We need a strain wave gear unit for the wrist and elbow joints of our robot arms: closed, greased for life, no motor of its own, with a way through the middle for cables. Ratio 50 to 1, and the output may turn either way relative to the input. It gives 21 N m in steady work, 44 N m at every start and stop, and 91 N m in a rare emergency stop. The arm hangs on it too, so it must stand 328 N m of tilting at rest, from a load about 100 mm out. Input runs at 3,000 rpm on average and 6,500 at peak. Lost motion must stay within 1 arc minute.

The rear is held and the front turns. Our link centres on a 45 mm h7 boss and takes twelve evenly spaced M3 through-bolts on a 74 mm circle. The rear bracket also centres on 45 mm h7, and sends sixteen M3 screws into the unit on a 54 mm circle, at 18 degree steps with the four quarter positions left free. Our drive pulley has a 25 mm H7 bore, is 6 mm wide, and is held by three radial M3 screws 2.5 mm from the shaft's tip. A fixed 17 mm cable tube runs right through. Keep it within 95 mm diameter, 65 mm length over all and 1.1 kg. It works indoors at 0 to 40 °C, with dust about, and may not leak grease.

We'll make 3,000 a year. It's a premium product: accuracy and life come before price. We have CNC turning, milling, gear cutting, grinding, induction hardening and sheet cutting, with outside foundries, forges, moulders, platers and the usual bearing and seal suppliers. We rebuild returned units ourselves, so it has to come apart.

## Design

**What the joint asks**

At rated torque the input needs 21 / 50 / 0.7 = 0.6 N m, if efficiency is 70%. An emergency stop asks 2.6 N m. The flexing gear bends twice per input turn, so 3,000 rpm means 360,000 bends an hour: it must live below its fatigue limit. Tilting governs the output bearing and the bolts.

**Fitting gear, bearing and shaft inside one another**

1. **A hat-shaped flexspline.** A cup turns its diaphragm inward to bolts near the axis. Between a 25 mm shaft and a 41.7 mm sleeve bore there are only 8.35 mm, and a 37 mm input bearing leaves 2.35. The hat turns outward instead, and its 3 mm flange is clamped on the 74 mm bolt circle.

2. **The output bearing goes round the sleeve.** Placed in line with the gear, its 16 mm rings would bring the length from 56.5 to 72.5 mm, over the limit.

3. **Crossed rollers run directly in the structural rings.** Between the rear threads and the front bolt holes lie (70.5 - 57) / 2 = 6.75 mm. A bought 60 x 78 thin bearing needs 9. Instead, 42 rollers of 4.5 x 4.4 sit on a 60.5 mm circle, crossed alternately, so one row takes tilt both ways. The flanks bear on 3.65 mm of each roller. The static rating is 44 x 0.947 x 42 x 3.65 x 4.5 x 0.707 = 20 kN.

**Two teeth a turn, without breaking the rim**

4. **100 teeth in 102 gaps.** With the circular spline held, the output moves back two teeth per turn: 100 / 2 = 50. The 43.2 mm pitch circle leaves 3 mm of iron between the tooth gaps and the rear bolt holes.

5. **The cam bends the rim by 0.3 mm, not by a full module of 0.432.** The rim under the teeth is 0.53 mm thick at a mean radius of 21.1. Plain bending is 210,000 x 0.265 x 3 x 0.3 / 21.1² = 112 MPa; a full module would give 162. The teeth are low to suit: they engage by 0.34 mm at the long axis and clear by 0.26 at the short one.

6. **Thin sleeve and tapered diaphragm.** The sleeve is 0.26 mm, and the diaphragm thins to 0.18 between diameters 45 and 50. At 91 N m the weakest section shears at 91,000 / (2π x 25² x 0.18) = 129 MPa.

7. **Flanks that allow for coning.** The bent sleeve slopes by 0.3 in 20.25 mm. The flexspline's flanks run straight for 3.25 mm over the balls and sink by 0.024 towards both ends. The circular spline's tooth tips are arcs that fall away from the incoming tooth's path. About a quarter of the teeth should share the load.

**A shaft that is also the cam**

8. **Cam and shaft are one piece of C45.** There is no joint to run out. The 19 mm bore clears the cable tube by 1 mm all round and leaves a 3 mm wall for the pulley's threads.

9. **Thrust goes to solid shoulders.** The flexible bearing pushes the cam along the axis, by an estimated 170 N in an emergency stop. It is held between a 32 mm collar and a 0.5 mm retainer. A 25 x 37 x 7 ball bearing stands in each cover over a shim: the front shim sets the cam, the rear one the end play.

**Covers and seals**

10. **Steel covers.** Aluminium would save mass, but over a 40 K rise its 37 mm bearing seats would open by 37 x 0.000011 x 40 = 0.016 mm. The mass limit allows steel.

11. **Shaft seals for speed.** The lips see π x 0.025 x 6,500 / 60 = 8.5 m/s, so they are FKM and run on hard chrome. The output seal turns fifty times slower and is nitrile.

12. **O-rings inside the bolt circles.** One lies on each face of both splines, so no bolt hole opens into the grease.

There are no cables or hoses in the unit; the bore serves the host's.

**Making 3,000 a year**

- **Covers:** C45, turned and drilled, then thinly chromed. In each, the bearing seat and the skirt's bore open to the same side.
- **Flexspline:** 42CrMo4 hollow bar, bought quenched and tempered, so no heat follows on the thin wall. Turned, then hobbed with a stock 0.4 module hob.
- **Circular spline:** ductile iron, turned and broached. The teeth run straight through, and the volume carries the broach.
- **Bearing rings:** 100Cr6, turned, drilled, induction hardened at the raceways and ground.
- **Loading plug:** 100Cr6, hardened at the nose only, ground together with its outer ring.
- **Shaft:** turned from tube and ground at the seats. The oval is then fine milled true to them.
- **Retainer and shims:** laser cut from spring strip.
- **Bought:** rollers, flexible bearing, ball bearings, seals, O-rings, dowel and screws.

**Assembly, from the front cover backwards**

1. Nest the two bearing rings and feed the rollers through the 6.5 mm loading hole. Fit the plug with non-setting sealant, pin it, and press in the output seal.
2. Put seal, shim and O-ring in the front cover, then the flexspline and the output bearing with its O-ring. Four M3 x 10 screws hold them together.
3. Put the flexible bearing, retainer and ball bearings on the shaft. Grease the teeth and slide the shaft in from the rear. The front bearing is 2 mm inside the cover's hub when the cam bearing reaches the flexspline.
4. Put an O-ring on the circular spline's spigot, and slide the spline over the oval teeth.
5. Fit the rear cover with its seal, shim and O-ring. Tighten four M3 x 14 screws in passes while the shaft turns, so that the cover centres on the mesh.

For a rebuild the order reverses. The plug's dowel is punched out from behind, and an M3 puller draws the plug.

**Check against the brief**

- **Ratio 50:** met, with the output turning against the input.
- **21 and 44 N m:** to be tested. Tooth roots are estimated at 340 and 545 MPa, the latter only a factor of 1.2 below the fatigue limit.
- **91 N m:** to be tested. Roots reach an estimated 960 MPa, above the flexspline's yield and bearable only a limited number of times, and entering teeth may brush the tips. Before release that number must be worked out and set against the stops the buyer expects, and the rim's wind-up against the tip arcs; a stronger flexspline or more tip relief may follow. The bolts hold: with 12.9 screws at 3.8 kN each and friction of 0.15, the front grips with 6.8 kN against 91 / 0.037 = 2.5 kN, and the rear with 9.1 against 3.4.
- **328 N m at rest:** met by calculation. The load is 3.28 + 2 x 328 / 60.5 = 14.1 kN against 20. The load lies 124 mm from the rear face, which makes 407 N m there; the worst bolt sees 4 x 407 / (16 x 0.054) = 1.9 kN, below its preload.
- **Speed, 0 to 40 °C and the grease's life:** to be tested. At rated torque and 3,000 rpm about 57 W turns to heat, which the host must carry off. How hot the unit then runs isn't shown; it has to be calculated with the buyer's link and bracket.
- **Lost motion of 1 arc minute:** to be tested; 0.6 is estimated. It depends on pairing cam and splines by measured grade.
- **Size:** met, 84 mm diameter against 95 and 56.5 mm long against 65.
- **Mass:** met, about 1.0 kg against 1.1: 0.87 of made parts and 0.11 of bought ones, plus grease.
- **Host faces and cable tube:** met. Both bosses are 45 mm h7, with twelve holes on 74 mm in front and sixteen on 54 behind. The free shaft is 6.5 mm long for the 6 mm pulley, including a 0.5 chamfer.
- **Dust and grease:** seals at every way out, but without dust lips; leakage and the entry of dust to be tested.
- **Rebuild:** met, but plug and outer ring stay a pair.
- **Cost:** not costed. The output seal is a special size, and shims and pairing take fitting time.

The bore turns at input speed, so the cable tube must stay fixed, and the host needs its own brake.

design.py (build123d, millimetres) builds the pieces and their assembly, and ends with product, the parts list, where each made piece names the folder of its shop programs. Its other words: bodies: what moves as one, the first standing still; joins: how the copies of a body hold; joints: a tree, each at 0 in the pose drawn; flexible: thin and springy; couples: gears, screws, belts and cables; order: each copy with the way it comes from, and how far; show: about six seconds of the product at work; stands: false if it is held, hung or bolted down; mounted: what a wall, door or bench holds; bends: pressed aside as the other moves; part_of: the larger machine; yearly: how many are made in a year; spec: the ratings, loads, sizes and flows of such a product; tolerances: datums, sizes and fits that matter, by piece.

FILE: design.py
"""Sealed hollow-shaft strain wave gear unit, size 43, 50 to 1.

The shaft's oval cam bends the flexspline into the circular spline at two opposite places. With the rear cover
held, each turn of the shaft moves flexspline, outer ring and front cover back by two teeth.
One fill of lithium grease, not drawn, serves teeth, balls and rollers. Each ring is built about Z, with +Z toward the shaft's tip.
"""
import math

from build123d import *


# Ratings, in N m
RATED_TORQUE, STOP_TORQUE = 21, 91  # in steady work, and in an emergency stop
STATIC_MOMENT = 328  # tilting the output bearing at rest; 124 in motion
EFFICIENCY, LOAD_ARM = 0.7, 100  # the moment is that of a load so many mm from the rollers

# Outside
FLANGE_D, FLANGE_T = 84, 9.5
BODY_D = 80
REAR_D = 64
BOSS_D = 45  # centring boss h7, at both ends
FRONT_BOSS = 5.5
REAR_BOSS = 8.5
SHAFT_D, BORE_D = 25, 19  # h7 and H7
SHAFT_OUT = 12  # tip to flange face
EDGE, LEAD = 0.3, 0.5  # broken edges and lead-in chamfers
CORNER = 0.4  # radius at shoulders
PLAY = 0.02  # of pilots, h7 in H7, off the shaft
GRIP = 0.01  # of bearing seats k5

# Bolt patterns
BOLT_D = 3.5  # clearance for M3
FLANGE_PCD, FLANGE_BOLTS = 74, 12
REAR_PCD, REAR_PLACES = 54, 20  # sixteen for the user's bolts, four for retaining screws
SCREWS, SCREW_ANGLE = 4, 45
M3, M3_PITCH, M3_DRILL = 3, 0.5, 2.5
THREAD_DEPTH, DRILL_DEPTH = 6.5, 7.5
HEAD_D, SINK_D = 5.5, 6.5
FRONT_HEAD, FRONT_SOCKET, FRONT_SINK, FRONT_SCREW_L = 2, 2, 2.3, 10  # DIN 7984 M3 x 10
REAR_HEAD, REAR_SOCKET, REAR_SINK, REAR_SCREW_L = 3, 2.5, 3.3, 14  # ISO 4762 M3 x 14
SET_HOLES, SET_BACK = 3, 2.5  # radial M3 for a pulley or rotor, and their distance from the tip
SET_SINK = 3.3  # their mouths are chamfered
CHROME = 0.01
END_D = SHAFT_D - GRIP - 2 * CHROME  # h7 once plated

# Gearing
RATIO = 50  # cam, flexspline and circular spline are measured and paired by grade, which takes out the backlash
FLEX_TEETH = 2 * RATIO
RING_TEETH = FLEX_TEETH + 2
FLEX_PITCH_D = 43.2  # working module 0.432
# The cam bends the rim out and in by 0.7 modules. From 40 degrees off the long axis inward a tooth then slides along its own flank,
# so that about 12 teeth of each lobe, a quarter of all, share the torque
WAVE = 0.3
FLEX_TIP_D, FLEX_ROOT_D = 43.68, 42.76
MODULE, PRESSURE_ANGLE = 0.4, 20
SHIFT = (FLEX_ROOT_D / MODULE - FLEX_TEETH) / 2 + 1.25
# The circular spline's flank is a straight line along the moving flexspline tooth, without play, and an arc from the knee to the tip.
# The arc falls away from the tooth's path, so that a tooth still finds its gap when the rim is wound up by the load
RING_TIP_D, RING_KNEE_D, RING_ROOT_D = 43.6, 43.9, 44.5
GAP_W, GAP_ANGLE, TIP_ARC = 0.585, 29, 0.6  # the gap's width at the knee, the line's slope, and the arc's radius

# Flexspline
FLEX_BORE, FLEX_WALL = 41.7, 0.26
FLEX_FLANGE_T, DIAPHRAGM_D = 3, 66.5
FLEX_BEND = 1.2  # radius between sleeve and diaphragm
DIAPHRAGM_T, TAPER_FROM, TAPER_TO = 0.18, 45, 50  # the wall thins between these diameters, which keeps the bend under 160 MPa
FLEX_TOOTH_W = 7.5
FLEX_LEAD, FLEX_LEAD_L = 0.2, 0.55  # 20 degree lead-in for the flexible bearing
FLEX_ROOM_D = 45  # kept clear round the bent rim

# Circular spline
SPLINE_D, SPLINE_W = 60, 6.5
SPIGOT_D, SPIGOT_L = 47, 4.5
TOOTH_LEAD = 0.4  # the teeth are bevelled where the flexspline enters
COVER_PLAY = 0.05  # the rear cover centres itself on the turning mesh before it is tightened

# Crossed roller bearing
RING_W = 16
RING_OFFSET = 1  # the inner ring stands this far behind the outer one
ROLLER_PCD, ROLLERS = 60.5, 42  # a full complement, which closes to 0.4 mm and needs no spacers; 20 kN at rest
ROLLER_D, ROLLER_L = 4.5, 4.4  # chosen by grade for a light preload
RACE_AT = 5  # behind the outer ring's front face
RACE_DEPTH = ROLLER_D / math.sqrt(2)  # roller circle to the apex of either 90 degree groove
RACE_RELIEF = 0.7  # grinding relief and grease channel at the apex; narrow, so that both flanks bear along nearly the whole roller
INNER_D, OUTER_BORE = 60, 61
TRACK_D, TRACK_L = 59, 7  # the output seal runs here on the inner ring
RELIEF_D, DIAPHRAGM_ROOM = 65, 0.8  # the front face is set back under the diaphragm
# The plug is reamed and pinned in its ring before the raceway is ground, so that its flanks are flush; it stays with that ring.
# Only its nose is hardened
PLUG_D, PLUG_PLAY, PLUG_ANGLE, PLUG_SUNK = 6.5, 0.01, 30, 0.25  # the angle is from a screw
PLUG_HEAD, PLUG_SINK, PLUG_STOP = 7.2, 8.2, 0.05  # its head stops in the countersink this far past its place, and the pin draws it back
PLUG_SLOT_W, PLUG_SLOT_DEPTH = 1.5, 0.4  # in line with the raceway, to clock it; an M3 thread takes the puller
DOWEL_D = 2  # diameter, m6
DOWEL_L = 10  # length over all
DOWEL_C = 0.35  # length of the lead chamfer, 15 degrees
PIN_PCD, PIN_SUNK = 73, 0.3  # the dowel, ISO 8734, sits in a reamed H7 hole, shut in between its floor and the flexspline's flange
PIN_DEPTH, PUNCH_D = 10.8, 1.5  # a punch drives it out from behind
PIN_PILOT = DOWEL_D - 0.02  # ring and plug each get this hole, which guides one last reamer through both

# Wave generator
CAM_D, CAM_W = 30, SPLINE_W  # the oval is cut last, true to the ground bearing seats within 0.003; fine milled, not ground
COLLAR_D, COLLAR_W = 32, 1.5  # collar and retainer take the flexible bearing's thrust, 170 N either way in an emergency stop
RETAINER_T, RETAINER_BORE, STEP_D = 0.5, 25.6, 25.3
SHOULDER_D = 28
UNDERCUT_W, UNDERCUT_DEPTH = 1.3, 0.25
BALL_D, BALLS = 4, 23
BALL_PCD = (CAM_D + FLEX_BORE) / 2
FLEX_RING_T, FLEX_RING_EDGE = 1.3, 0.4
CAGE_T, CAGE_BACK, CAGE_PRONG, CAGE_PLAY = 1.6, 3, 1, 0.1

# Covers, input bearings and seals
COVER_T, REAR_T = 4, 5.5  # under the bolt heads
HUB_D = 41  # as high as the skirt, so that it guides the front bearing before the cam meets the flexspline
REAR_SKIRT, END_ROOM = 5.5, 1
BEARING_D, BEARING_W = 37, 7  # open 6805, in H7 seats
BEARING_PCD = (SHAFT_D + BEARING_D) / 2
BEARING_BALL, BEARING_BALLS, BEARING_GAP = 3.5, 15, 2.2
WEB_BORE = 33
WEB_T = 1  # between seal and shim
SEAL_D, SEAL_W = 37, 5  # rotary shaft seal 25 x 37 x 5, in an H8 seat
BIG_SEAL_D, BIG_SEAL_W = 68, 5  # rotary shaft seal 59 x 68 x 5, a special size, in an H8 seat
SHIM_D, SHIM_T = 36.6, 0.5  # chosen from 0.3 to 0.8: the front one sets the cam within 0.1, the rear one the end play
CORD, FRONT_ORING, REAR_ORING = 1, 67, SPIGOT_D - 0.5  # the rear one clings to the spigot
GROOVE_W, GROOVE_DEPTH = 1.5, 0.75
FRONT_GROOVE_D, REAR_GROOVE_D = FRONT_ORING + 0.8, REAR_ORING + CORD  # centre lines
REBATE_D = SPIGOT_D + 2.6

# Stations along the axis, from the flange face
FLEX_AT = -COVER_T
OUTER_AT = FLEX_AT - FLEX_FLANGE_T
ROLLERS_AT = OUTER_AT - RACE_AT
SPLINE_AT = OUTER_AT - RING_W - RING_OFFSET
SPLINE_END = SPLINE_AT - SPLINE_W
REAR_AT = SPLINE_END - REAR_T
REAR_END = REAR_AT - REAR_BOSS
FRONT_SHIM_SEAT = FRONT_BOSS - SEAL_W - WEB_T
FRONT_BEARING_AT = FRONT_SHIM_SEAT - SHIM_T - BEARING_W  # the bearings' rear faces
REAR_BEARING_AT = SPLINE_END - RETAINER_T - BEARING_W
REAR_SHIM_SEAT = REAR_BEARING_AT - SHIM_T
FLEX_L = FLEX_AT - SPLINE_END
CONING = WAVE / (FLEX_L - FLEX_FLANGE_T - CAM_W / 2)  # the bent sleeve's slope at the long axis
CROWN_FLAT = CAM_W / 2  # over the balls the flanks run straight for this length, which spreads the load along the root
END_RELIEF = CONING * (CAM_W - CROWN_FLAT) / 2  # from there they sink at the sleeve's slope, by this much at both ends
INNER_RACE_AT = ROLLERS_AT - SPLINE_AT
PLUG_IN, PLUG_OUT = (OUTER_BORE - PIN_PCD) / 2, (BODY_D - PIN_PCD) / 2 - PLUG_SUNK  # from its pin
PLUG_NECK = (BODY_D - PIN_PCD - PLUG_SINK + PLUG_D) / 2 + PLUG_STOP

FLANGE_BOLT_ANGLES = [360 * k / FLANGE_BOLTS for k in range(FLANGE_BOLTS)]
FRONT_SCREW_ANGLES = [SCREW_ANGLE + 360 * k / SCREWS for k in range(SCREWS)]
REAR_ANGLES = [360 * k / REAR_PLACES for k in range(REAR_PLACES)]
REAR_SCREW_ANGLES = REAR_ANGLES[:: REAR_PLACES // SCREWS]
SET_ANGLES = [360 * k / SET_HOLES for k in range(SET_HOLES)]


def polar(radius, angle):
    return radius * math.cos(math.radians(angle)), radius * math.sin(math.radians(angle))


def on_circle(diameter, angles, z=0):
    return [(*polar(diameter / 2, a), z) for a in angles]


def half_section(corners):
    """A turned outline in XZ. A corner is (diameter, z), or (diameter, z, size): a chamfer, or a radius if negative."""
    with BuildSketch(Plane.XZ) as section:
        with BuildLine():
            Polyline([(c[0] / 2, c[1]) for c in corners], close=True)
        make_face()
        for d, z, size in (c for c in corners if len(c) == 3):
            corner = section.vertices().sort_by_distance((d / 2, z, 0))[0]
            if size > 0:
                chamfer(corner, size)
            else:
                fillet(corner, -size)
    return section.sketch


def oring_groove(diameter, floor):
    """The section of a face groove for a 1 mm cord, squeezed by a quarter."""
    inner, outer, top = diameter - GROOVE_W, diameter + GROOVE_W, floor + GROOVE_DEPTH
    return half_section([(inner, floor), (outer, floor), (outer, top), (inner, top)])


def raceway(land_d, z):
    """The corners of a 90 degree groove, from its front edge to its rear edge, in a land of that diameter."""
    way = 1 if land_d > ROLLER_PCD else -1
    apex, half = ROLLER_PCD + way * 2 * RACE_DEPTH, RACE_DEPTH - abs(land_d - ROLLER_PCD) / 2
    front = [(land_d, half), (apex - way * RACE_RELIEF, RACE_RELIEF / 2), (apex, RACE_RELIEF / 2)]
    return [(d, z + h) for d, h in front] + [(d, z - h) for d, h in reversed(front)]


def flank(d):
    """Degrees from the middle of a flexspline tooth to its involute flank, at that diameter."""
    cutting = math.radians(PRESSURE_ANGLE)
    here = math.acos(MODULE * FLEX_TEETH * math.cos(cutting) / d)
    half = (math.pi / 2 + 2 * SHIFT * math.tan(cutting)) / FLEX_TEETH
    return math.degrees(half + math.tan(cutting) - cutting - math.tan(here) + here)


def gap_flank():
    """One flank of the circular spline's gap on X: its root, its knee, and the middle and end of its tip arc, which runs on past the bore."""
    knee = RING_KNEE_D / 2, GAP_W / 2
    root = RING_ROOT_D / 2, knee[1] - (RING_ROOT_D - RING_KNEE_D) / 2 * math.tan(math.radians(GAP_ANGLE))
    out, up = polar(TIP_ARC, 90 - GAP_ANGLE)
    centre = knee[0] + out, knee[1] + up
    arc = [RING_TIP_D / 2 - (RING_KNEE_D - RING_TIP_D) * share for share in (-0.2, 0.1)]
    return [root, knee, *[(x, centre[1] - math.sqrt(TIP_ARC**2 - (centre[0] - x) ** 2)) for x in arc]]


def oval(diameter):
    """The half axes of a circle that the cam has bent; the long one lies along X."""
    return diameter / 2 + WAVE, diameter / 2 - WAVE


def make_front_cover():
    """Output flange. z = 0 is its face; the skirt centres flexspline and outer ring."""
    seal_floor = FRONT_BOSS - SEAL_W
    with BuildPart() as cover:
        revolve(half_section([
            (SEAL_D, FRONT_BOSS, EDGE), (BOSS_D - PLAY, FRONT_BOSS, EDGE), (BOSS_D - PLAY, 0, -CORNER),
            (FLANGE_D - PLAY, 0, EDGE), (FLANGE_D - PLAY, -FLANGE_T, EDGE),
            (BODY_D, -FLANGE_T, LEAD), (BODY_D, FLEX_AT), (HUB_D, FLEX_AT), (HUB_D, -FLANGE_T, EDGE),
            (BEARING_D, -FLANGE_T, LEAD), (BEARING_D, FRONT_SHIM_SEAT), (WEB_BORE, FRONT_SHIM_SEAT),
            (WEB_BORE, seal_floor), (SEAL_D, seal_floor)]), Axis.Z)
        revolve(oring_groove(FRONT_GROOVE_D, FLEX_AT), Axis.Z, mode=Mode.SUBTRACT)
        with Locations(on_circle(FLANGE_PCD, FLANGE_BOLT_ANGLES)):
            Hole(BOLT_D / 2)
        with Locations(on_circle(FLANGE_PCD, FRONT_SCREW_ANGLES)):
            CounterBoreHole(BOLT_D / 2, SINK_D / 2, FRONT_SINK)
    return cover.part


def make_rear_cover():
    """Mounting flange. z = 0 is its rear face; the skirt centres on the circular spline."""
    room_floor, shim_seat, seal_floor = REAR_T - END_ROOM, REAR_SHIM_SEAT - REAR_AT, SEAL_W - REAR_BOSS
    with BuildPart() as cover:
        revolve(half_section([
            (SEAL_D, -REAR_BOSS, EDGE), (BOSS_D - PLAY, -REAR_BOSS, LEAD), (BOSS_D - PLAY, 0, -CORNER),
            (REAR_D - PLAY, 0, LEAD), (REAR_D - PLAY, REAR_T + REAR_SKIRT, EDGE),
            (SPLINE_D, REAR_T + REAR_SKIRT, LEAD), (SPLINE_D, REAR_T), (FLEX_ROOM_D, REAR_T), (FLEX_ROOM_D, room_floor),
            (BEARING_D, room_floor, LEAD), (BEARING_D, shim_seat), (WEB_BORE, shim_seat),
            (WEB_BORE, seal_floor), (SEAL_D, seal_floor)]), Axis.Z)
        revolve(oring_groove(REAR_GROOVE_D, REAR_T - GROOVE_DEPTH), Axis.Z, mode=Mode.SUBTRACT)
        with Locations(on_circle(REAR_PCD, REAR_ANGLES)):
            Hole(BOLT_D / 2)
        with BuildSketch():
            with Locations(on_circle(REAR_PCD, REAR_SCREW_ANGLES)):
                Circle(SINK_D / 2)
        extrude(amount=REAR_SINK, mode=Mode.SUBTRACT)
    return cover.part


def make_flexspline():
    """The hat, round as it is made; z = 0 is its flange's front face, and a gap lies on X.

    In the unit the wave generator, which is drawn WAVE into the rim, springs it oval: the teeth then
    stand at full depth in the circular spline at the long axis and clear it at the short one.
    """
    sleeve_d, teeth_from = FLEX_BORE + 2 * FLEX_WALL, FLEX_TOOTH_W - FLEX_L
    foot, web = FLEX_WALL - FLEX_FLANGE_T, DIAPHRAGM_T - FLEX_FLANGE_T
    ramp, half_pitch, balls = (FLEX_TIP_D - sleeve_d) / 2, 180 / FLEX_TEETH, CAM_W / 2 - FLEX_L
    along_flank = FLEX_ROOT_D + MODULE, FLEX_PITCH_D, FLEX_TIP_D + MODULE / 2
    with BuildPart() as gap:
        with BuildSketch(Plane.XY.offset(balls)) as section:
            with BuildLine():
                left, right = ([polar(d / 2, way * (half_pitch - flank(d))) for d in along_flank] for way in (1, -1))
                ThreePointArc(left)
                ThreePointArc(right)
                ThreePointArc(left[0], (FLEX_ROOT_D / 2, 0), right[0])
                Line(left[-1], right[-1])
            make_face()
        extrude(amount=CROWN_FLAT / 2, both=True)
        for way, reach in ((1, teeth_from + ramp - balls), (-1, CAM_W / 2 + EDGE)):
            extrude(Pos(0, 0, way * CROWN_FLAT / 2) * section.sketch, amount=reach - CROWN_FLAT / 2, dir=(-CONING, 0, way))
    with BuildPart() as hat:
        revolve(half_section([
            (DIAPHRAGM_D, 0), (BODY_D - PLAY, 0, LEAD), (BODY_D - PLAY, -FLEX_FLANGE_T, EDGE),
            (sleeve_d, -FLEX_FLANGE_T, -FLEX_BEND), (sleeve_d, teeth_from + ramp),
            (FLEX_TIP_D - 2 * END_RELIEF, teeth_from), (FLEX_TIP_D, balls), (FLEX_TIP_D - 2 * END_RELIEF, -FLEX_L, EDGE),
            (FLEX_BORE + 2 * FLEX_LEAD, -FLEX_L), (FLEX_BORE, FLEX_LEAD_L - FLEX_L), (FLEX_BORE, foot, -FLEX_BEND - FLEX_WALL),
            (TAPER_FROM, foot), (TAPER_TO, web), (DIAPHRAGM_D, web, -FLEX_BEND)]), Axis.Z)
        with PolarLocations(0, FLEX_TEETH):
            add(gap.part, mode=Mode.SUBTRACT)
        with Locations(on_circle(FLANGE_PCD, FLANGE_BOLT_ANGLES + FRONT_SCREW_ANGLES)):
            Hole(BOLT_D / 2)
    return hat.part


def make_circular_spline():
    """The rigid gear. z = 0 is its seat on the inner ring; a gap lies on X."""
    left = gap_flank()
    right = [(x, -y) for x, y in left]
    with BuildSketch() as gap:
        with BuildLine():
            Polyline(left[1], left[0], right[0], right[1])
            ThreePointArc(left[1:])
            ThreePointArc(right[1:])
            Line(left[-1], right[-1])
        make_face()
    with BuildPart() as ring:
        revolve(half_section([
            (FLEX_ROOM_D, SPIGOT_L, EDGE), (SPIGOT_D - PLAY, SPIGOT_L, EDGE), (SPIGOT_D - PLAY, 0),
            (SPLINE_D - COVER_PLAY, 0, EDGE), (SPLINE_D - COVER_PLAY, -SPLINE_W, LEAD),
            (RING_TIP_D, -SPLINE_W), (RING_TIP_D, 0, TOOTH_LEAD), (FLEX_ROOM_D, 0)]), Axis.Z)
        with BuildSketch():
            with PolarLocations(0, RING_TEETH):
                add(gap.sketch)
        extrude(amount=-SPLINE_W, mode=Mode.SUBTRACT)
        with Locations(on_circle(REAR_PCD, REAR_ANGLES)):
            Hole(BOLT_D / 2)
    return ring.part


def tapped_hole():
    """A blind M3 thread from z = 0 down, with its drilled run-out."""
    point = M3_DRILL / 2 / math.tan(math.radians(70))
    with BuildPart(mode=Mode.PRIVATE) as hole:
        revolve(half_section([(0, 0), (M3, 0), (M3, -THREAD_DEPTH), (M3_DRILL, -THREAD_DEPTH),
                              (M3_DRILL, -DRILL_DEPTH), (0, -DRILL_DEPTH - point)]), Axis.Z)
    return hole.part


def make_outer_ring():
    """The housing and outer raceway. z = 0 is its front face; its four threads lie on X and Y."""
    seal_floor, thread = BIG_SEAL_W - RING_W, tapped_hole()
    with BuildPart() as ring:
        revolve(half_section([
            (BIG_SEAL_D, -RING_W, EDGE), (BODY_D - PLAY, -RING_W, LEAD), (BODY_D - PLAY, 0, LEAD),
            (RELIEF_D, 0), (RELIEF_D, -DIAPHRAGM_ROOM), (OUTER_BORE, -DIAPHRAGM_ROOM),
            *raceway(OUTER_BORE, -RACE_AT), (OUTER_BORE, seal_floor), (BIG_SEAL_D, seal_floor, -CORNER)]), Axis.Z)
        revolve(oring_groove(FRONT_GROOVE_D, -GROOVE_DEPTH), Axis.Z, mode=Mode.SUBTRACT)
        with Locations(on_circle(FLANGE_PCD, [a - SCREW_ANGLE for a in FLANGE_BOLT_ANGLES])):
            Hole(BOLT_D / 2)
        with PolarLocations(FLANGE_PCD / 2, SCREWS):
            add(thread, mode=Mode.SUBTRACT)
        with Locations(Plane((*polar(BODY_D / 2, PLUG_ANGLE), -RACE_AT), z_dir=(*polar(1, PLUG_ANGLE), 0))):  # loading hole for the rollers
            CounterSinkHole(PLUG_D / 2, PLUG_SINK / 2, BODY_D / 2, 90)
        with Locations(on_circle(PIN_PCD, [PLUG_ANGLE])):
            CounterBoreHole(PUNCH_D / 2, DOWEL_D / 2, PIN_DEPTH)
    return ring.part


def make_inner_ring():
    """The inner raceway, which takes the user's rear bolts. z = 0 is its rear face."""
    pilot_depth, thread = SPIGOT_L + LEAD, tapped_hole()
    with BuildPart() as ring:
        revolve(half_section([
            (FLEX_ROOM_D, RING_W, LEAD), (INNER_D, RING_W, EDGE), *raceway(INNER_D, INNER_RACE_AT),
            (INNER_D, TRACK_L + (INNER_D - TRACK_D) / 2), (TRACK_D, TRACK_L), (TRACK_D, 0, LEAD),
            (REBATE_D, 0), (REBATE_D, GROOVE_DEPTH), (SPIGOT_D, GROOVE_DEPTH, EDGE), (SPIGOT_D, pilot_depth),
            (FLEX_ROOM_D, pilot_depth)]), Axis.Z)
        with PolarLocations(REAR_PCD / 2, REAR_PLACES):
            add(thread, rotation=(180, 0, 0), mode=Mode.SUBTRACT)
    return ring.part


def make_loading_plug():
    """Closes the loading hole and carries the raceway across it. X is radial; the origin is on its pin."""
    groove, shank, head_at = raceway(OUTER_BORE, 0), PLUG_D - PLUG_PLAY, PLUG_NECK + (PLUG_HEAD - PLUG_D) / 2
    race = half_section([(ROLLER_PCD, RACE_DEPTH), *groove[1:-1], (ROLLER_PCD, -RACE_DEPTH)])
    section = half_section([(0, PLUG_IN), (shank, PLUG_IN, EDGE / 2), (shank, PLUG_NECK), (PLUG_HEAD, head_at), (PLUG_HEAD, PLUG_OUT), (0, PLUG_OUT)])
    with BuildPart() as plug:
        revolve(Rot(0, 90, 0) * section, Axis.X)
        revolve(Pos(-PIN_PCD / 2, 0, 0) * race, Axis((-PIN_PCD / 2, 0, 0), (0, 0, 1)), mode=Mode.SUBTRACT)
        with BuildSketch(Plane.YZ.offset(PLUG_OUT)):
            Rectangle(PLUG_SINK, PLUG_SLOT_W)
        extrude(amount=-PLUG_SLOT_DEPTH, mode=Mode.SUBTRACT)
        with Locations(Plane.YZ.offset(PLUG_OUT)):  # the puller's thread runs out into the pin hole
            Hole(M3 / 2, PLUG_OUT - DOWEL_D / 2)
            Hole(M3_DRILL / 2, PLUG_OUT)
        Hole(DOWEL_D / 2)
    return plug.part


def make_hollow_shaft():
    """Input shaft with its oval cam. z = 0 is level with the flange face; the cam's long axis is X."""
    end, seat, neck = END_D, SHAFT_D + GRIP, SHAFT_D - 2 * UNDERCUT_DEPTH
    front, rear, collar = FRONT_BEARING_AT, REAR_BEARING_AT + BEARING_W, SPLINE_AT + COLLAR_W
    with BuildPart() as shaft:
        revolve(half_section([
            (BORE_D, SHAFT_OUT, EDGE), (end, SHAFT_OUT, LEAD), (end, front + BEARING_W + LEAD), (seat, front + BEARING_W),
            (seat, front + UNDERCUT_W), (neck, front + UNDERCUT_W), (neck, front),
            (SHOULDER_D, front), (SHOULDER_D, collar, -CORNER), (COLLAR_D, collar, EDGE), (COLLAR_D, SPLINE_AT),
            (STEP_D, SPLINE_AT), (STEP_D, rear),
            (neck, rear), (neck, rear - UNDERCUT_W), (seat, rear - UNDERCUT_W),
            (seat, REAR_BEARING_AT), (end, REAR_BEARING_AT - LEAD), (end, REAR_END, LEAD), (BORE_D, REAR_END, EDGE)]), Axis.Z)
        with BuildSketch(Plane.XY.offset(SPLINE_AT)):
            Ellipse(*oval(CAM_D + 2 * GRIP))
            Circle(SHAFT_D / 2, mode=Mode.SUBTRACT)
        extrude(amount=-CAM_W)
        chamfer(shaft.edges().filter_by(GeomType.ELLIPSE).sort_by(Axis.Z)[0], EDGE)
        for angle in SET_ANGLES:
            with Locations(Plane((*polar(SHAFT_D / 2, angle), SHAFT_OUT - SET_BACK), z_dir=(*polar(1, angle), 0))):
                CounterSinkHole(M3 / 2, SET_SINK / 2, SHAFT_D / 2, 90)
    return shaft.part


def flat_ring(bore, outside, thickness):
    with BuildPart() as ring:
        with BuildSketch():
            Circle(outside / 2)
            Circle(bore / 2, mode=Mode.SUBTRACT)
        extrude(amount=thickness)
    return ring.part


def make_retainer():
    """Lies between the cam and the rear bearing's inner ring, and keeps the flexible bearing on the cam."""
    return flat_ring(RETAINER_BORE, COLLAR_D, RETAINER_T)


def make_shim():
    """Lies under the outer ring of each ball bearing."""
    return flat_ring(WEB_BORE, SHIM_D, SHIM_T)


# Bought pieces


def flexible_ring(bore):
    """A ring of the flexible bearing, oval as it sits on the cam; z = 0 is the plane of the balls."""
    with BuildPart() as ring:
        with BuildSketch():
            Ellipse(*oval(bore + 2 * FLEX_RING_T))
            Ellipse(*oval(bore), mode=Mode.SUBTRACT)
        extrude(amount=CAM_W / 2, both=True)
        chamfer(ring.edges().filter_by(GeomType.ELLIPSE), FLEX_RING_EDGE)
        with BuildSketch(Plane.XZ):
            with Locations((oval(BALL_PCD)[0], 0)):
                Circle((BALL_D + PLAY) / 2)
        sweep(path=Edge.make_ellipse(*oval(BALL_PCD)), mode=Mode.SUBTRACT)
    return ring.part


def make_flexible_bearing_inner_ring():
    return flexible_ring(CAM_D)


def make_flexible_bearing_outer_ring():
    return flexible_ring(FLEX_BORE - 2 * FLEX_RING_T)


def ball_places():
    long, short = oval(BALL_PCD)
    return [(polar(long, 360 * k / BALLS)[0], polar(short, 360 * k / BALLS)[1], 0) for k in range(BALLS)]


def make_flexible_bearing_ball():
    with BuildPart() as ball:
        Sphere(BALL_D / 2)
    return ball.part


def make_flexible_bearing_cage():
    """A crown that snaps over the balls from the front."""
    with BuildPart() as cage:
        with BuildSketch(Plane.XY.offset(-CAGE_PRONG)):
            Ellipse(*oval(BALL_PCD + CAGE_T))
            Ellipse(*oval(BALL_PCD - CAGE_T), mode=Mode.SUBTRACT)
        extrude(amount=CAGE_PRONG + CAGE_BACK)
        with Locations(ball_places()):
            Sphere((BALL_D + CAGE_PLAY) / 2, mode=Mode.SUBTRACT)
    return cage.part


def make_roller():
    with BuildPart() as roller:
        Cylinder(ROLLER_D / 2, ROLLER_L)
        chamfer(roller.edges().filter_by(GeomType.CIRCLE), EDGE)
    return roller.part


def bearing_ring(bore, outside):
    with BuildPart() as ring:
        revolve(half_section([(bore, 0, EDGE), (outside, 0, EDGE), (outside, BEARING_W, EDGE), (bore, BEARING_W, EDGE)]), Axis.Z)
        with Locations((0, 0, BEARING_W / 2)):
            Torus(BEARING_PCD / 2, (BEARING_BALL + PLAY) / 2, mode=Mode.SUBTRACT)
    return ring.part


def make_bearing_inner_ring():
    return bearing_ring(SHAFT_D, BEARING_PCD - BEARING_GAP)


def make_bearing_outer_ring():
    return bearing_ring(BEARING_PCD + BEARING_GAP, BEARING_D)


def make_bearing_balls():
    """The row of balls in its cage."""
    with BuildPart() as row:
        with BuildSketch(Plane.XZ):
            with Locations((BEARING_PCD / 2, BEARING_W / 2)):
                Rectangle(CAGE_T, BEARING_BALL / 4)
        revolve(axis=Axis.Z)
        with Locations((0, 0, BEARING_W / 2)):
            with PolarLocations(BEARING_PCD / 2, BEARING_BALLS):
                Sphere(BEARING_BALL / 2)
    return row.part


def lip_seal(shaft, outside, width):
    """The air side lies on z = 0 and the sprung lip faces the grease at +z. Corners are shares of the section."""
    # Drawn as fitted and in one piece; free, it is larger than its seat and tighter than its shaft
    case = [(0.24, 0.03), (0.63, 0.03), (0.65, 0), (0.95, 0), (1, 0.08), (1, 0.9), (0.93, 1), (0.78, 1), (0.78, 0.3)]
    lip = [(0.36, 0.3), (0.3, 0.5), (0.4, 0.6), (0.4, 0.8), (0.3, 0.92), (0.16, 0.92), (0, 0.7), (0.18, 0.2)]
    with BuildPart() as seal:
        revolve(half_section([(shaft + u * (outside - shaft), v * width) for u, v in case + lip]), Axis.Z)
    return seal.part


def make_shaft_seal():
    return lip_seal(END_D, SEAL_D, SEAL_W)


def make_output_seal():
    return lip_seal(TRACK_D, BIG_SEAL_D, BIG_SEAL_W)


def oring(bore):
    # Drawn round, a quarter into what squeezes it
    with BuildPart() as ring:
        Torus((bore + CORD) / 2, CORD / 2)
    return ring.part


def make_flexspline_o_ring():
    return oring(FRONT_ORING)


def make_circular_spline_o_ring():
    return oring(REAR_ORING)


def socket_screw(length, head, socket):
    with BuildPart() as screw:
        revolve(half_section([(0, head), (HEAD_D, head, -EDGE), (HEAD_D, 0), (M3, 0), (M3, -length, EDGE), (0, -length)]), Axis.Z)
        with BuildSketch(Plane.XY.offset(head)):
            RegularPolygon(socket / 2, 6, major_radius=False)
        extrude(amount=-0.6 * head, mode=Mode.SUBTRACT)
    return screw.part


def make_front_screw():
    return socket_screw(FRONT_SCREW_L, FRONT_HEAD, FRONT_SOCKET)


def make_rear_screw():
    return socket_screw(REAR_SCREW_L, REAR_HEAD, REAR_SOCKET)


def make_dowel_pin():
    with BuildPart() as pin:
        with Locations((0, 0, DOWEL_C)):
            Cylinder(DOWEL_D / 2, DOWEL_L - DOWEL_C, align=(Align.CENTER, Align.CENTER, Align.MIN))
        fillet(pin.edges().sort_by(Axis.Z)[-1], 0.08 * DOWEL_D)  # the end that is struck
        Cone(DOWEL_D / 2 - DOWEL_C * math.tan(math.radians(15)), DOWEL_D / 2, DOWEL_C, align=(Align.CENTER, Align.CENTER, Align.MIN))  # the lead
    return pin.part


# Placing: the axis lies along +x, and the flange's rim touches the floor
CENTRE, FRONT, BACK = [0, 0, FLANGE_D / 2], [1, 0, 0], [-1, 0, 0]
UNIT = Location(CENTRE, (0, 90, 0))
FLIP = Rot(180, 0, 0)
CAM_ANGLE = -90
LOADING_ANGLE = SCREW_ANGLE + PLUG_ANGLE
BALLS_AT = SPLINE_AT - CAM_W / 2
ORING_LIFT = GROOVE_DEPTH / 2
ROLLER_ANGLES = [360 * k / ROLLERS for k in range(ROLLERS)]  # from the loading hole


def at(station, angle=0, diameter=0):
    return UNIT * Rot(0, 0, angle) * Pos(diameter / 2, 0, station)


def copies(name, count):
    return [f"{name}-{k + 1}" for k in range(count)]


def put(names, way=FRONT, travel=40):
    return {"put": [names] if isinstance(names, str) else names, "from": way, "travel": travel}


def load_rollers():
    """A nest holds the rings in line. A magazine feeds the rollers, ready crossed, through the loading hole, and the inner ring's turning carries them along."""
    turns = [-a if a <= 180 else 360 - a for a in ROLLER_ANGLES]
    order = sorted(range(ROLLERS), key=lambda k: -abs(turns[k]))
    return [put(f"Roller-{k + 1}", LOADING_WAY, 20) | ({"turn": {"at": CENTRE, "axis": FRONT, "angle": turns[k]}} if turns[k] else {}) for k in order]


LOADING_WAY = list(at(0, LOADING_ANGLE, 2).position - Vector(CENTRE))
FLEXIBLE_BEARING = ["Flexible bearing inner ring-1", "Flexible bearing outer ring-1", "Flexible bearing cage-1", *copies("Flexible bearing ball", BALLS)]
BEARING_NAME = f"thin section bearing {SHAFT_D} x {BEARING_D} x {BEARING_W} (61805), radial, 2.6 kN"
FLEX_BEARING_NAME = f"flexible ball bearing {CAM_D} x {FLEX_BORE} x {CAM_W}"

if __name__ == "__main__":
    roller, ball, shaft_seal = make_roller(), make_flexible_bearing_ball(), make_shaft_seal()
    bearing_inner, bearing_outer, bearing_balls = make_bearing_inner_ring(), make_bearing_outer_ring(), make_bearing_balls()
    flex_oring, spline_oring = make_flexspline_o_ring(), make_circular_spline_o_ring()
    front_screw, rear_screw, shim = make_front_screw(), make_rear_screw(), make_shim()
    assembly = Compound(children=[
        at(REAR_AT) * make_rear_cover(),  # Rear cover-1
        at(SPLINE_AT) * make_circular_spline(),  # Circular spline-1
        at(SPLINE_AT) * make_inner_ring(),  # Inner ring-1
        at(OUTER_AT, SCREW_ANGLE) * make_outer_ring(),  # Outer ring-1
        at(ROLLERS_AT, LOADING_ANGLE, PIN_PCD) * make_loading_plug(),  # Loading plug-1
        at(FLEX_AT) * make_flexspline(),  # Flexspline-1
        at(0) * make_front_cover(),  # Front cover-1
        at(0, CAM_ANGLE) * make_hollow_shaft(),  # Hollow shaft-1
        at(SPLINE_END - RETAINER_T) * make_retainer(),  # Retainer-1
        at(FRONT_SHIM_SEAT - SHIM_T) * shim,  # Shim-1
        at(REAR_SHIM_SEAT) * shim,  # Shim-2
        at(BALLS_AT, CAM_ANGLE) * make_flexible_bearing_inner_ring(),  # Flexible bearing inner ring-1
        at(BALLS_AT, CAM_ANGLE) * make_flexible_bearing_outer_ring(),  # Flexible bearing outer ring-1
        at(BALLS_AT, CAM_ANGLE) * make_flexible_bearing_cage(),  # Flexible bearing cage-1
        *[at(BALLS_AT, CAM_ANGLE) * Pos(p) * ball for p in ball_places()],  # Flexible bearing ball
        *[at(ROLLERS_AT, LOADING_ANGLE + a, ROLLER_PCD) * Rot(0, 45 * (-1) ** k, 0) * roller for k, a in enumerate(ROLLER_ANGLES)],  # Roller
        at(OUTER_AT - PIN_SUNK - DOWEL_L, LOADING_ANGLE, PIN_PCD) * make_dowel_pin(),  # Plug pin-1
        at(FRONT_BEARING_AT) * bearing_inner,  # Bearing inner ring-1
        at(FRONT_BEARING_AT) * bearing_outer,  # Bearing outer ring-1
        at(FRONT_BEARING_AT) * bearing_balls,  # Bearing balls-1
        at(REAR_BEARING_AT) * bearing_inner,  # Bearing inner ring-2
        at(REAR_BEARING_AT) * bearing_outer,  # Bearing outer ring-2
        at(REAR_BEARING_AT) * bearing_balls,  # Bearing balls-2
        at(FRONT_BOSS) * FLIP * shaft_seal,  # Shaft seal-1
        at(REAR_END) * shaft_seal,  # Shaft seal-2
        at(OUTER_AT - RING_W) * make_output_seal(),  # Output seal-1
        at(FLEX_AT + ORING_LIFT) * flex_oring,  # Flexspline O-ring-1
        at(OUTER_AT - ORING_LIFT) * flex_oring,  # Flexspline O-ring-2
        at(SPLINE_AT + ORING_LIFT) * spline_oring,  # Circular spline O-ring-1
        at(SPLINE_END - ORING_LIFT) * spline_oring,  # Circular spline O-ring-2
        *[at(-FRONT_SINK, a, FLANGE_PCD) * front_screw for a in FRONT_SCREW_ANGLES],  # Front screw
        *[at(REAR_AT + REAR_SINK, a, REAR_PCD) * FLIP * rear_screw for a in REAR_SCREW_ANGLES],  # Rear screw
    ])

product = {
    "name": "Hollow-shaft strain wave gear unit, size 43, 50 to 1",
    "yearly": 3000,
    "pieces": {
        "Front cover": {"folder": "front_cover", "material": "steel C45", "finish": "chrome"},
        "Rear cover": {"folder": "rear_cover", "material": "steel C45", "finish": "chrome"},
        "Flexspline": {"folder": "flexspline", "material": "alloy steel 42CrMo4", "finish": "grey steel", "flexible": True},  # 42CrMo4+QT, as sold: 30 to 34 HRC
        "Circular spline": {"folder": "circular_spline", "material": "ductile iron", "finish": "grey steel"},  # pearlitic, EN-GJS-700-2
        "Outer ring": {"folder": "outer_ring", "material": "bearing steel 100Cr6", "finish": "polished steel"},
        "Inner ring": {"folder": "inner_ring", "material": "bearing steel 100Cr6", "finish": "ground steel"},
        "Loading plug": {"folder": "loading_plug", "material": "bearing steel 100Cr6", "finish": "ground steel"},
        "Hollow shaft": {"folder": "hollow_shaft", "material": "steel C45", "finish": "polished steel"},
        "Retainer": {"folder": "retainer", "material": "spring steel", "finish": "steel"},
        "Shim": {"folder": "shim", "material": "spring steel", "finish": "steel"},
        "Flexible bearing inner ring": {"bought": FLEX_BEARING_NAME, "material": "bearing steel", "finish": "ground steel", "grams": 5.9},
        "Flexible bearing outer ring": {"bought": FLEX_BEARING_NAME, "material": "bearing steel", "finish": "ground steel", "grams": 7.6},
        "Flexible bearing cage": {"bought": FLEX_BEARING_NAME, "material": "PA6", "finish": "#b08a3e plastic", "grams": 0.4},
        "Flexible bearing ball": {"bought": FLEX_BEARING_NAME, "material": "bearing steel", "finish": "chrome", "grams": 0.26},
        "Roller": {"bought": f"cylindrical bearing roller {ROLLER_D} x {ROLLER_L}", "material": "bearing steel", "finish": "chrome", "grams": 0.54},
        "Plug pin": {"bought": f"hardened dowel pin {DOWEL_D} m6 x {DOWEL_L}, steel, ISO 8734", "material": "hardened steel, 60 HRC", "finish": "ground steel", "grams": 0.25},
        "Bearing inner ring": {"bought": BEARING_NAME, "material": "bearing steel", "finish": "ground steel", "grams": 7.7},
        "Bearing outer ring": {"bought": BEARING_NAME, "material": "bearing steel", "finish": "ground steel", "grams": 10.4},
        "Bearing balls": {"bought": BEARING_NAME, "material": "bearing steel", "finish": "chrome", "grams": 3.2},
        "Shaft seal": {"bought": f"rotary shaft seal {SHAFT_D} x {SEAL_D} x {SEAL_W}, type A, fkm", "material": "rubber FKM", "finish": "dark grey rubber", "grams": 5},
        "Output seal": {"bought": f"rotary shaft seal {TRACK_D} x {BIG_SEAL_D} x {BIG_SEAL_W}, type A, nbr", "material": "rubber NBR", "finish": "black rubber", "grams": 9},
        "Flexspline O-ring": {"bought": f"ORING {FRONT_ORING}x{CORD}"},
        "Circular spline O-ring": {"bought": f"ORING {REAR_ORING}x{CORD}"},
        "Front screw": {"bought": f"low head socket cap screw DIN 7984 M3x{FRONT_SCREW_L}, 10.9", "material": "alloy steel", "finish": "polished steel", "grams": 0.8,
                        "threads": [{"male": True, "d": M3, "pitch": M3_PITCH, "from": [0, 0, 0], "to": [0, 0, -FRONT_SCREW_L]}]},
        "Rear screw": {"bought": f"ISO4762 M3x{REAR_SCREW_L}", "finish": "blackened steel"},
    },
    # Rollers, balls and cages circle at speeds of their own; the flexible bearing's outer ring turns with the flexspline,
    # and only its oval with the cam. Each is carried here by one neighbour
    "bodies": {
        "frame": ["Rear cover-1", "Circular spline-1", "Inner ring-1", "Bearing outer ring-2", "Shim-2", "Shaft seal-2",
                  *copies("Circular spline O-ring", 2), *copies("Rear screw", SCREWS)],
        "output flange": ["Front cover-1", "Flexspline-1", "Outer ring-1", "Loading plug-1", "Plug pin-1", "Bearing outer ring-1", "Shim-1",
                          "Shaft seal-1", "Output seal-1", *copies("Flexspline O-ring", 2), *copies("Front screw", SCREWS), *copies("Roller", ROLLERS)],
        "wave generator": ["Hollow shaft-1", "Retainer-1", *FLEXIBLE_BEARING, *copies("Bearing inner ring", 2), *copies("Bearing balls", 2)],
    },
    "joins": [
        ["Flexible bearing inner ring-1", "Hollow shaft-1", "press"],  # a light fit, sprung over the oval; collar and retainer hold it
        ["Bearing inner ring-1", "Hollow shaft-1", "press"],
        ["Bearing inner ring-2", "Hollow shaft-1", "press"],
        ["Shaft seal-1", "Front cover-1", "press"],
        ["Shaft seal-2", "Rear cover-1", "press"],
        ["Output seal-1", "Outer ring-1", "press"],
        ["Plug pin-1", "Outer ring-1", "press"],
        ["Plug pin-1", "Loading plug-1", "press"],
    ],
    "tolerances": {"together": [["Outer ring", "Loading plug"]]},
    "joints": [
        {"name": "input", "type": "hinge", "on": "frame", "moves": "wave generator", "at": CENTRE, "axis": FRONT},
        {"name": "output", "type": "hinge", "on": "frame", "moves": "output flange", "at": CENTRE, "axis": FRONT},
    ],
    # The wave generator drives the flexspline through its bearing; the teeth that give the ratio mesh between flexspline and circular spline
    "couples": [{"follows": "output", "drive": "input", "ratio": (FLEX_TEETH - RING_TEETH) / FLEX_TEETH,
                 "between": ["Flexspline-1", "Flexible bearing outer ring-1"]}],
    # The flexspline is drawn round; in the unit it is always oval, and the oval travels with the cam
    "bends": [["Flexspline-1", "Flexible bearing outer ring-1"]],
    "order": [
        {"group": "output bearing", "steps": [
            {"put": ["Inner ring-1"]},
            put("Outer ring-1"),
            *load_rollers(),
            put("Loading plug-1", LOADING_WAY, 20),  # on its puller, with non-setting sealant on shank and head
            put("Plug pin-1"),
            put("Output seal-1", BACK),
            put("Flexspline O-ring-2")]},  # the O-rings in face grooves are held by grease
        {"put": ["Front cover-1"]},
        put("Shaft seal-1"),
        put("Shim-1", BACK),
        put("Flexspline O-ring-1", BACK),
        put("Flexspline-1", BACK),  # the skirt centres it, and two guide pins in the bolt holes clock it and the bearing
        put("@output bearing", BACK),
        put(copies("Front screw", SCREWS)),  # with thread locker, to 1.2 N m
        {"group": "shaft set", "steps": [
            {"put": ["Hollow shaft-1"]},
            put(FLEXIBLE_BEARING, BACK),
            put("Retainer-1", BACK),
            put(["Bearing inner ring-1", "Bearing balls-1", "Bearing outer ring-1"]),
            put(["Bearing inner ring-2", "Bearing balls-2", "Bearing outer ring-2"], BACK)]},
        # The flexspline is screwed down and its rim is still free; a sleeve on each shaft end guards the seal's lip
        put("@shaft set", BACK, 60),
        {"group": "spline set", "steps": [{"put": ["Circular spline-1"]}, put("Circular spline O-ring-1")]},
        put("@spline set", BACK),  # it slides over the oval teeth without force, into mesh at both lobes; guide pins clock it and the rear cover
        {"group": "rear set", "steps": [{"put": ["Rear cover-1"]}, put("Shaft seal-2", BACK), put("Shim-2"), put("Circular spline O-ring-2")]},
        put("@rear set", BACK),
        put(copies("Rear screw", SCREWS), BACK),  # with thread locker, in passes to 2 N m while the shaft turns
    ],
    "show": [
        {"move": {"input": 15 * RATIO}, "seconds": 1.5, "steady": True},
        {"move": {"input": 200 * RATIO}, "seconds": 3.5},
        {"move": {"input": 160 * RATIO}, "seconds": 1.5},
    ],
    "stands": False,
    "mounted": ["Rear cover-1"],  # the host's sixteen bolts clamp rear cover and circular spline to the inner ring
    "part_of": "robot joint",
    "spec": {
        "size": [SHAFT_OUT - REAR_END, FLANGE_D, FLANGE_D],
        "grams": 1000,
        "mates": [["Front cover-1", f"PCD {FLANGE_PCD}"], ["Rear cover-1", f"PCD {REAR_PCD}"]],
        # The motor is the host's, and "rated" is what the unit asks of it
        "work": [{"drive": "input", "by": "motor", "out": "output", "travel": 360 / RATIO,
                  "newtons": 1000 * RATED_TORQUE, "rated": 1000 * RATED_TORQUE / RATIO / EFFICIENCY}],
        "loads": [{"joint": "output", "newton_metres": STOP_TORQUE},
                  {"on": "Outer ring-1", "newtons": 1000 * STATIC_MOMENT / LOAD_ARM, "way": [0, 0, -1], "at": [ROLLERS_AT + LOAD_ARM, 0, FLANGE_D / 2]}],
    },
}
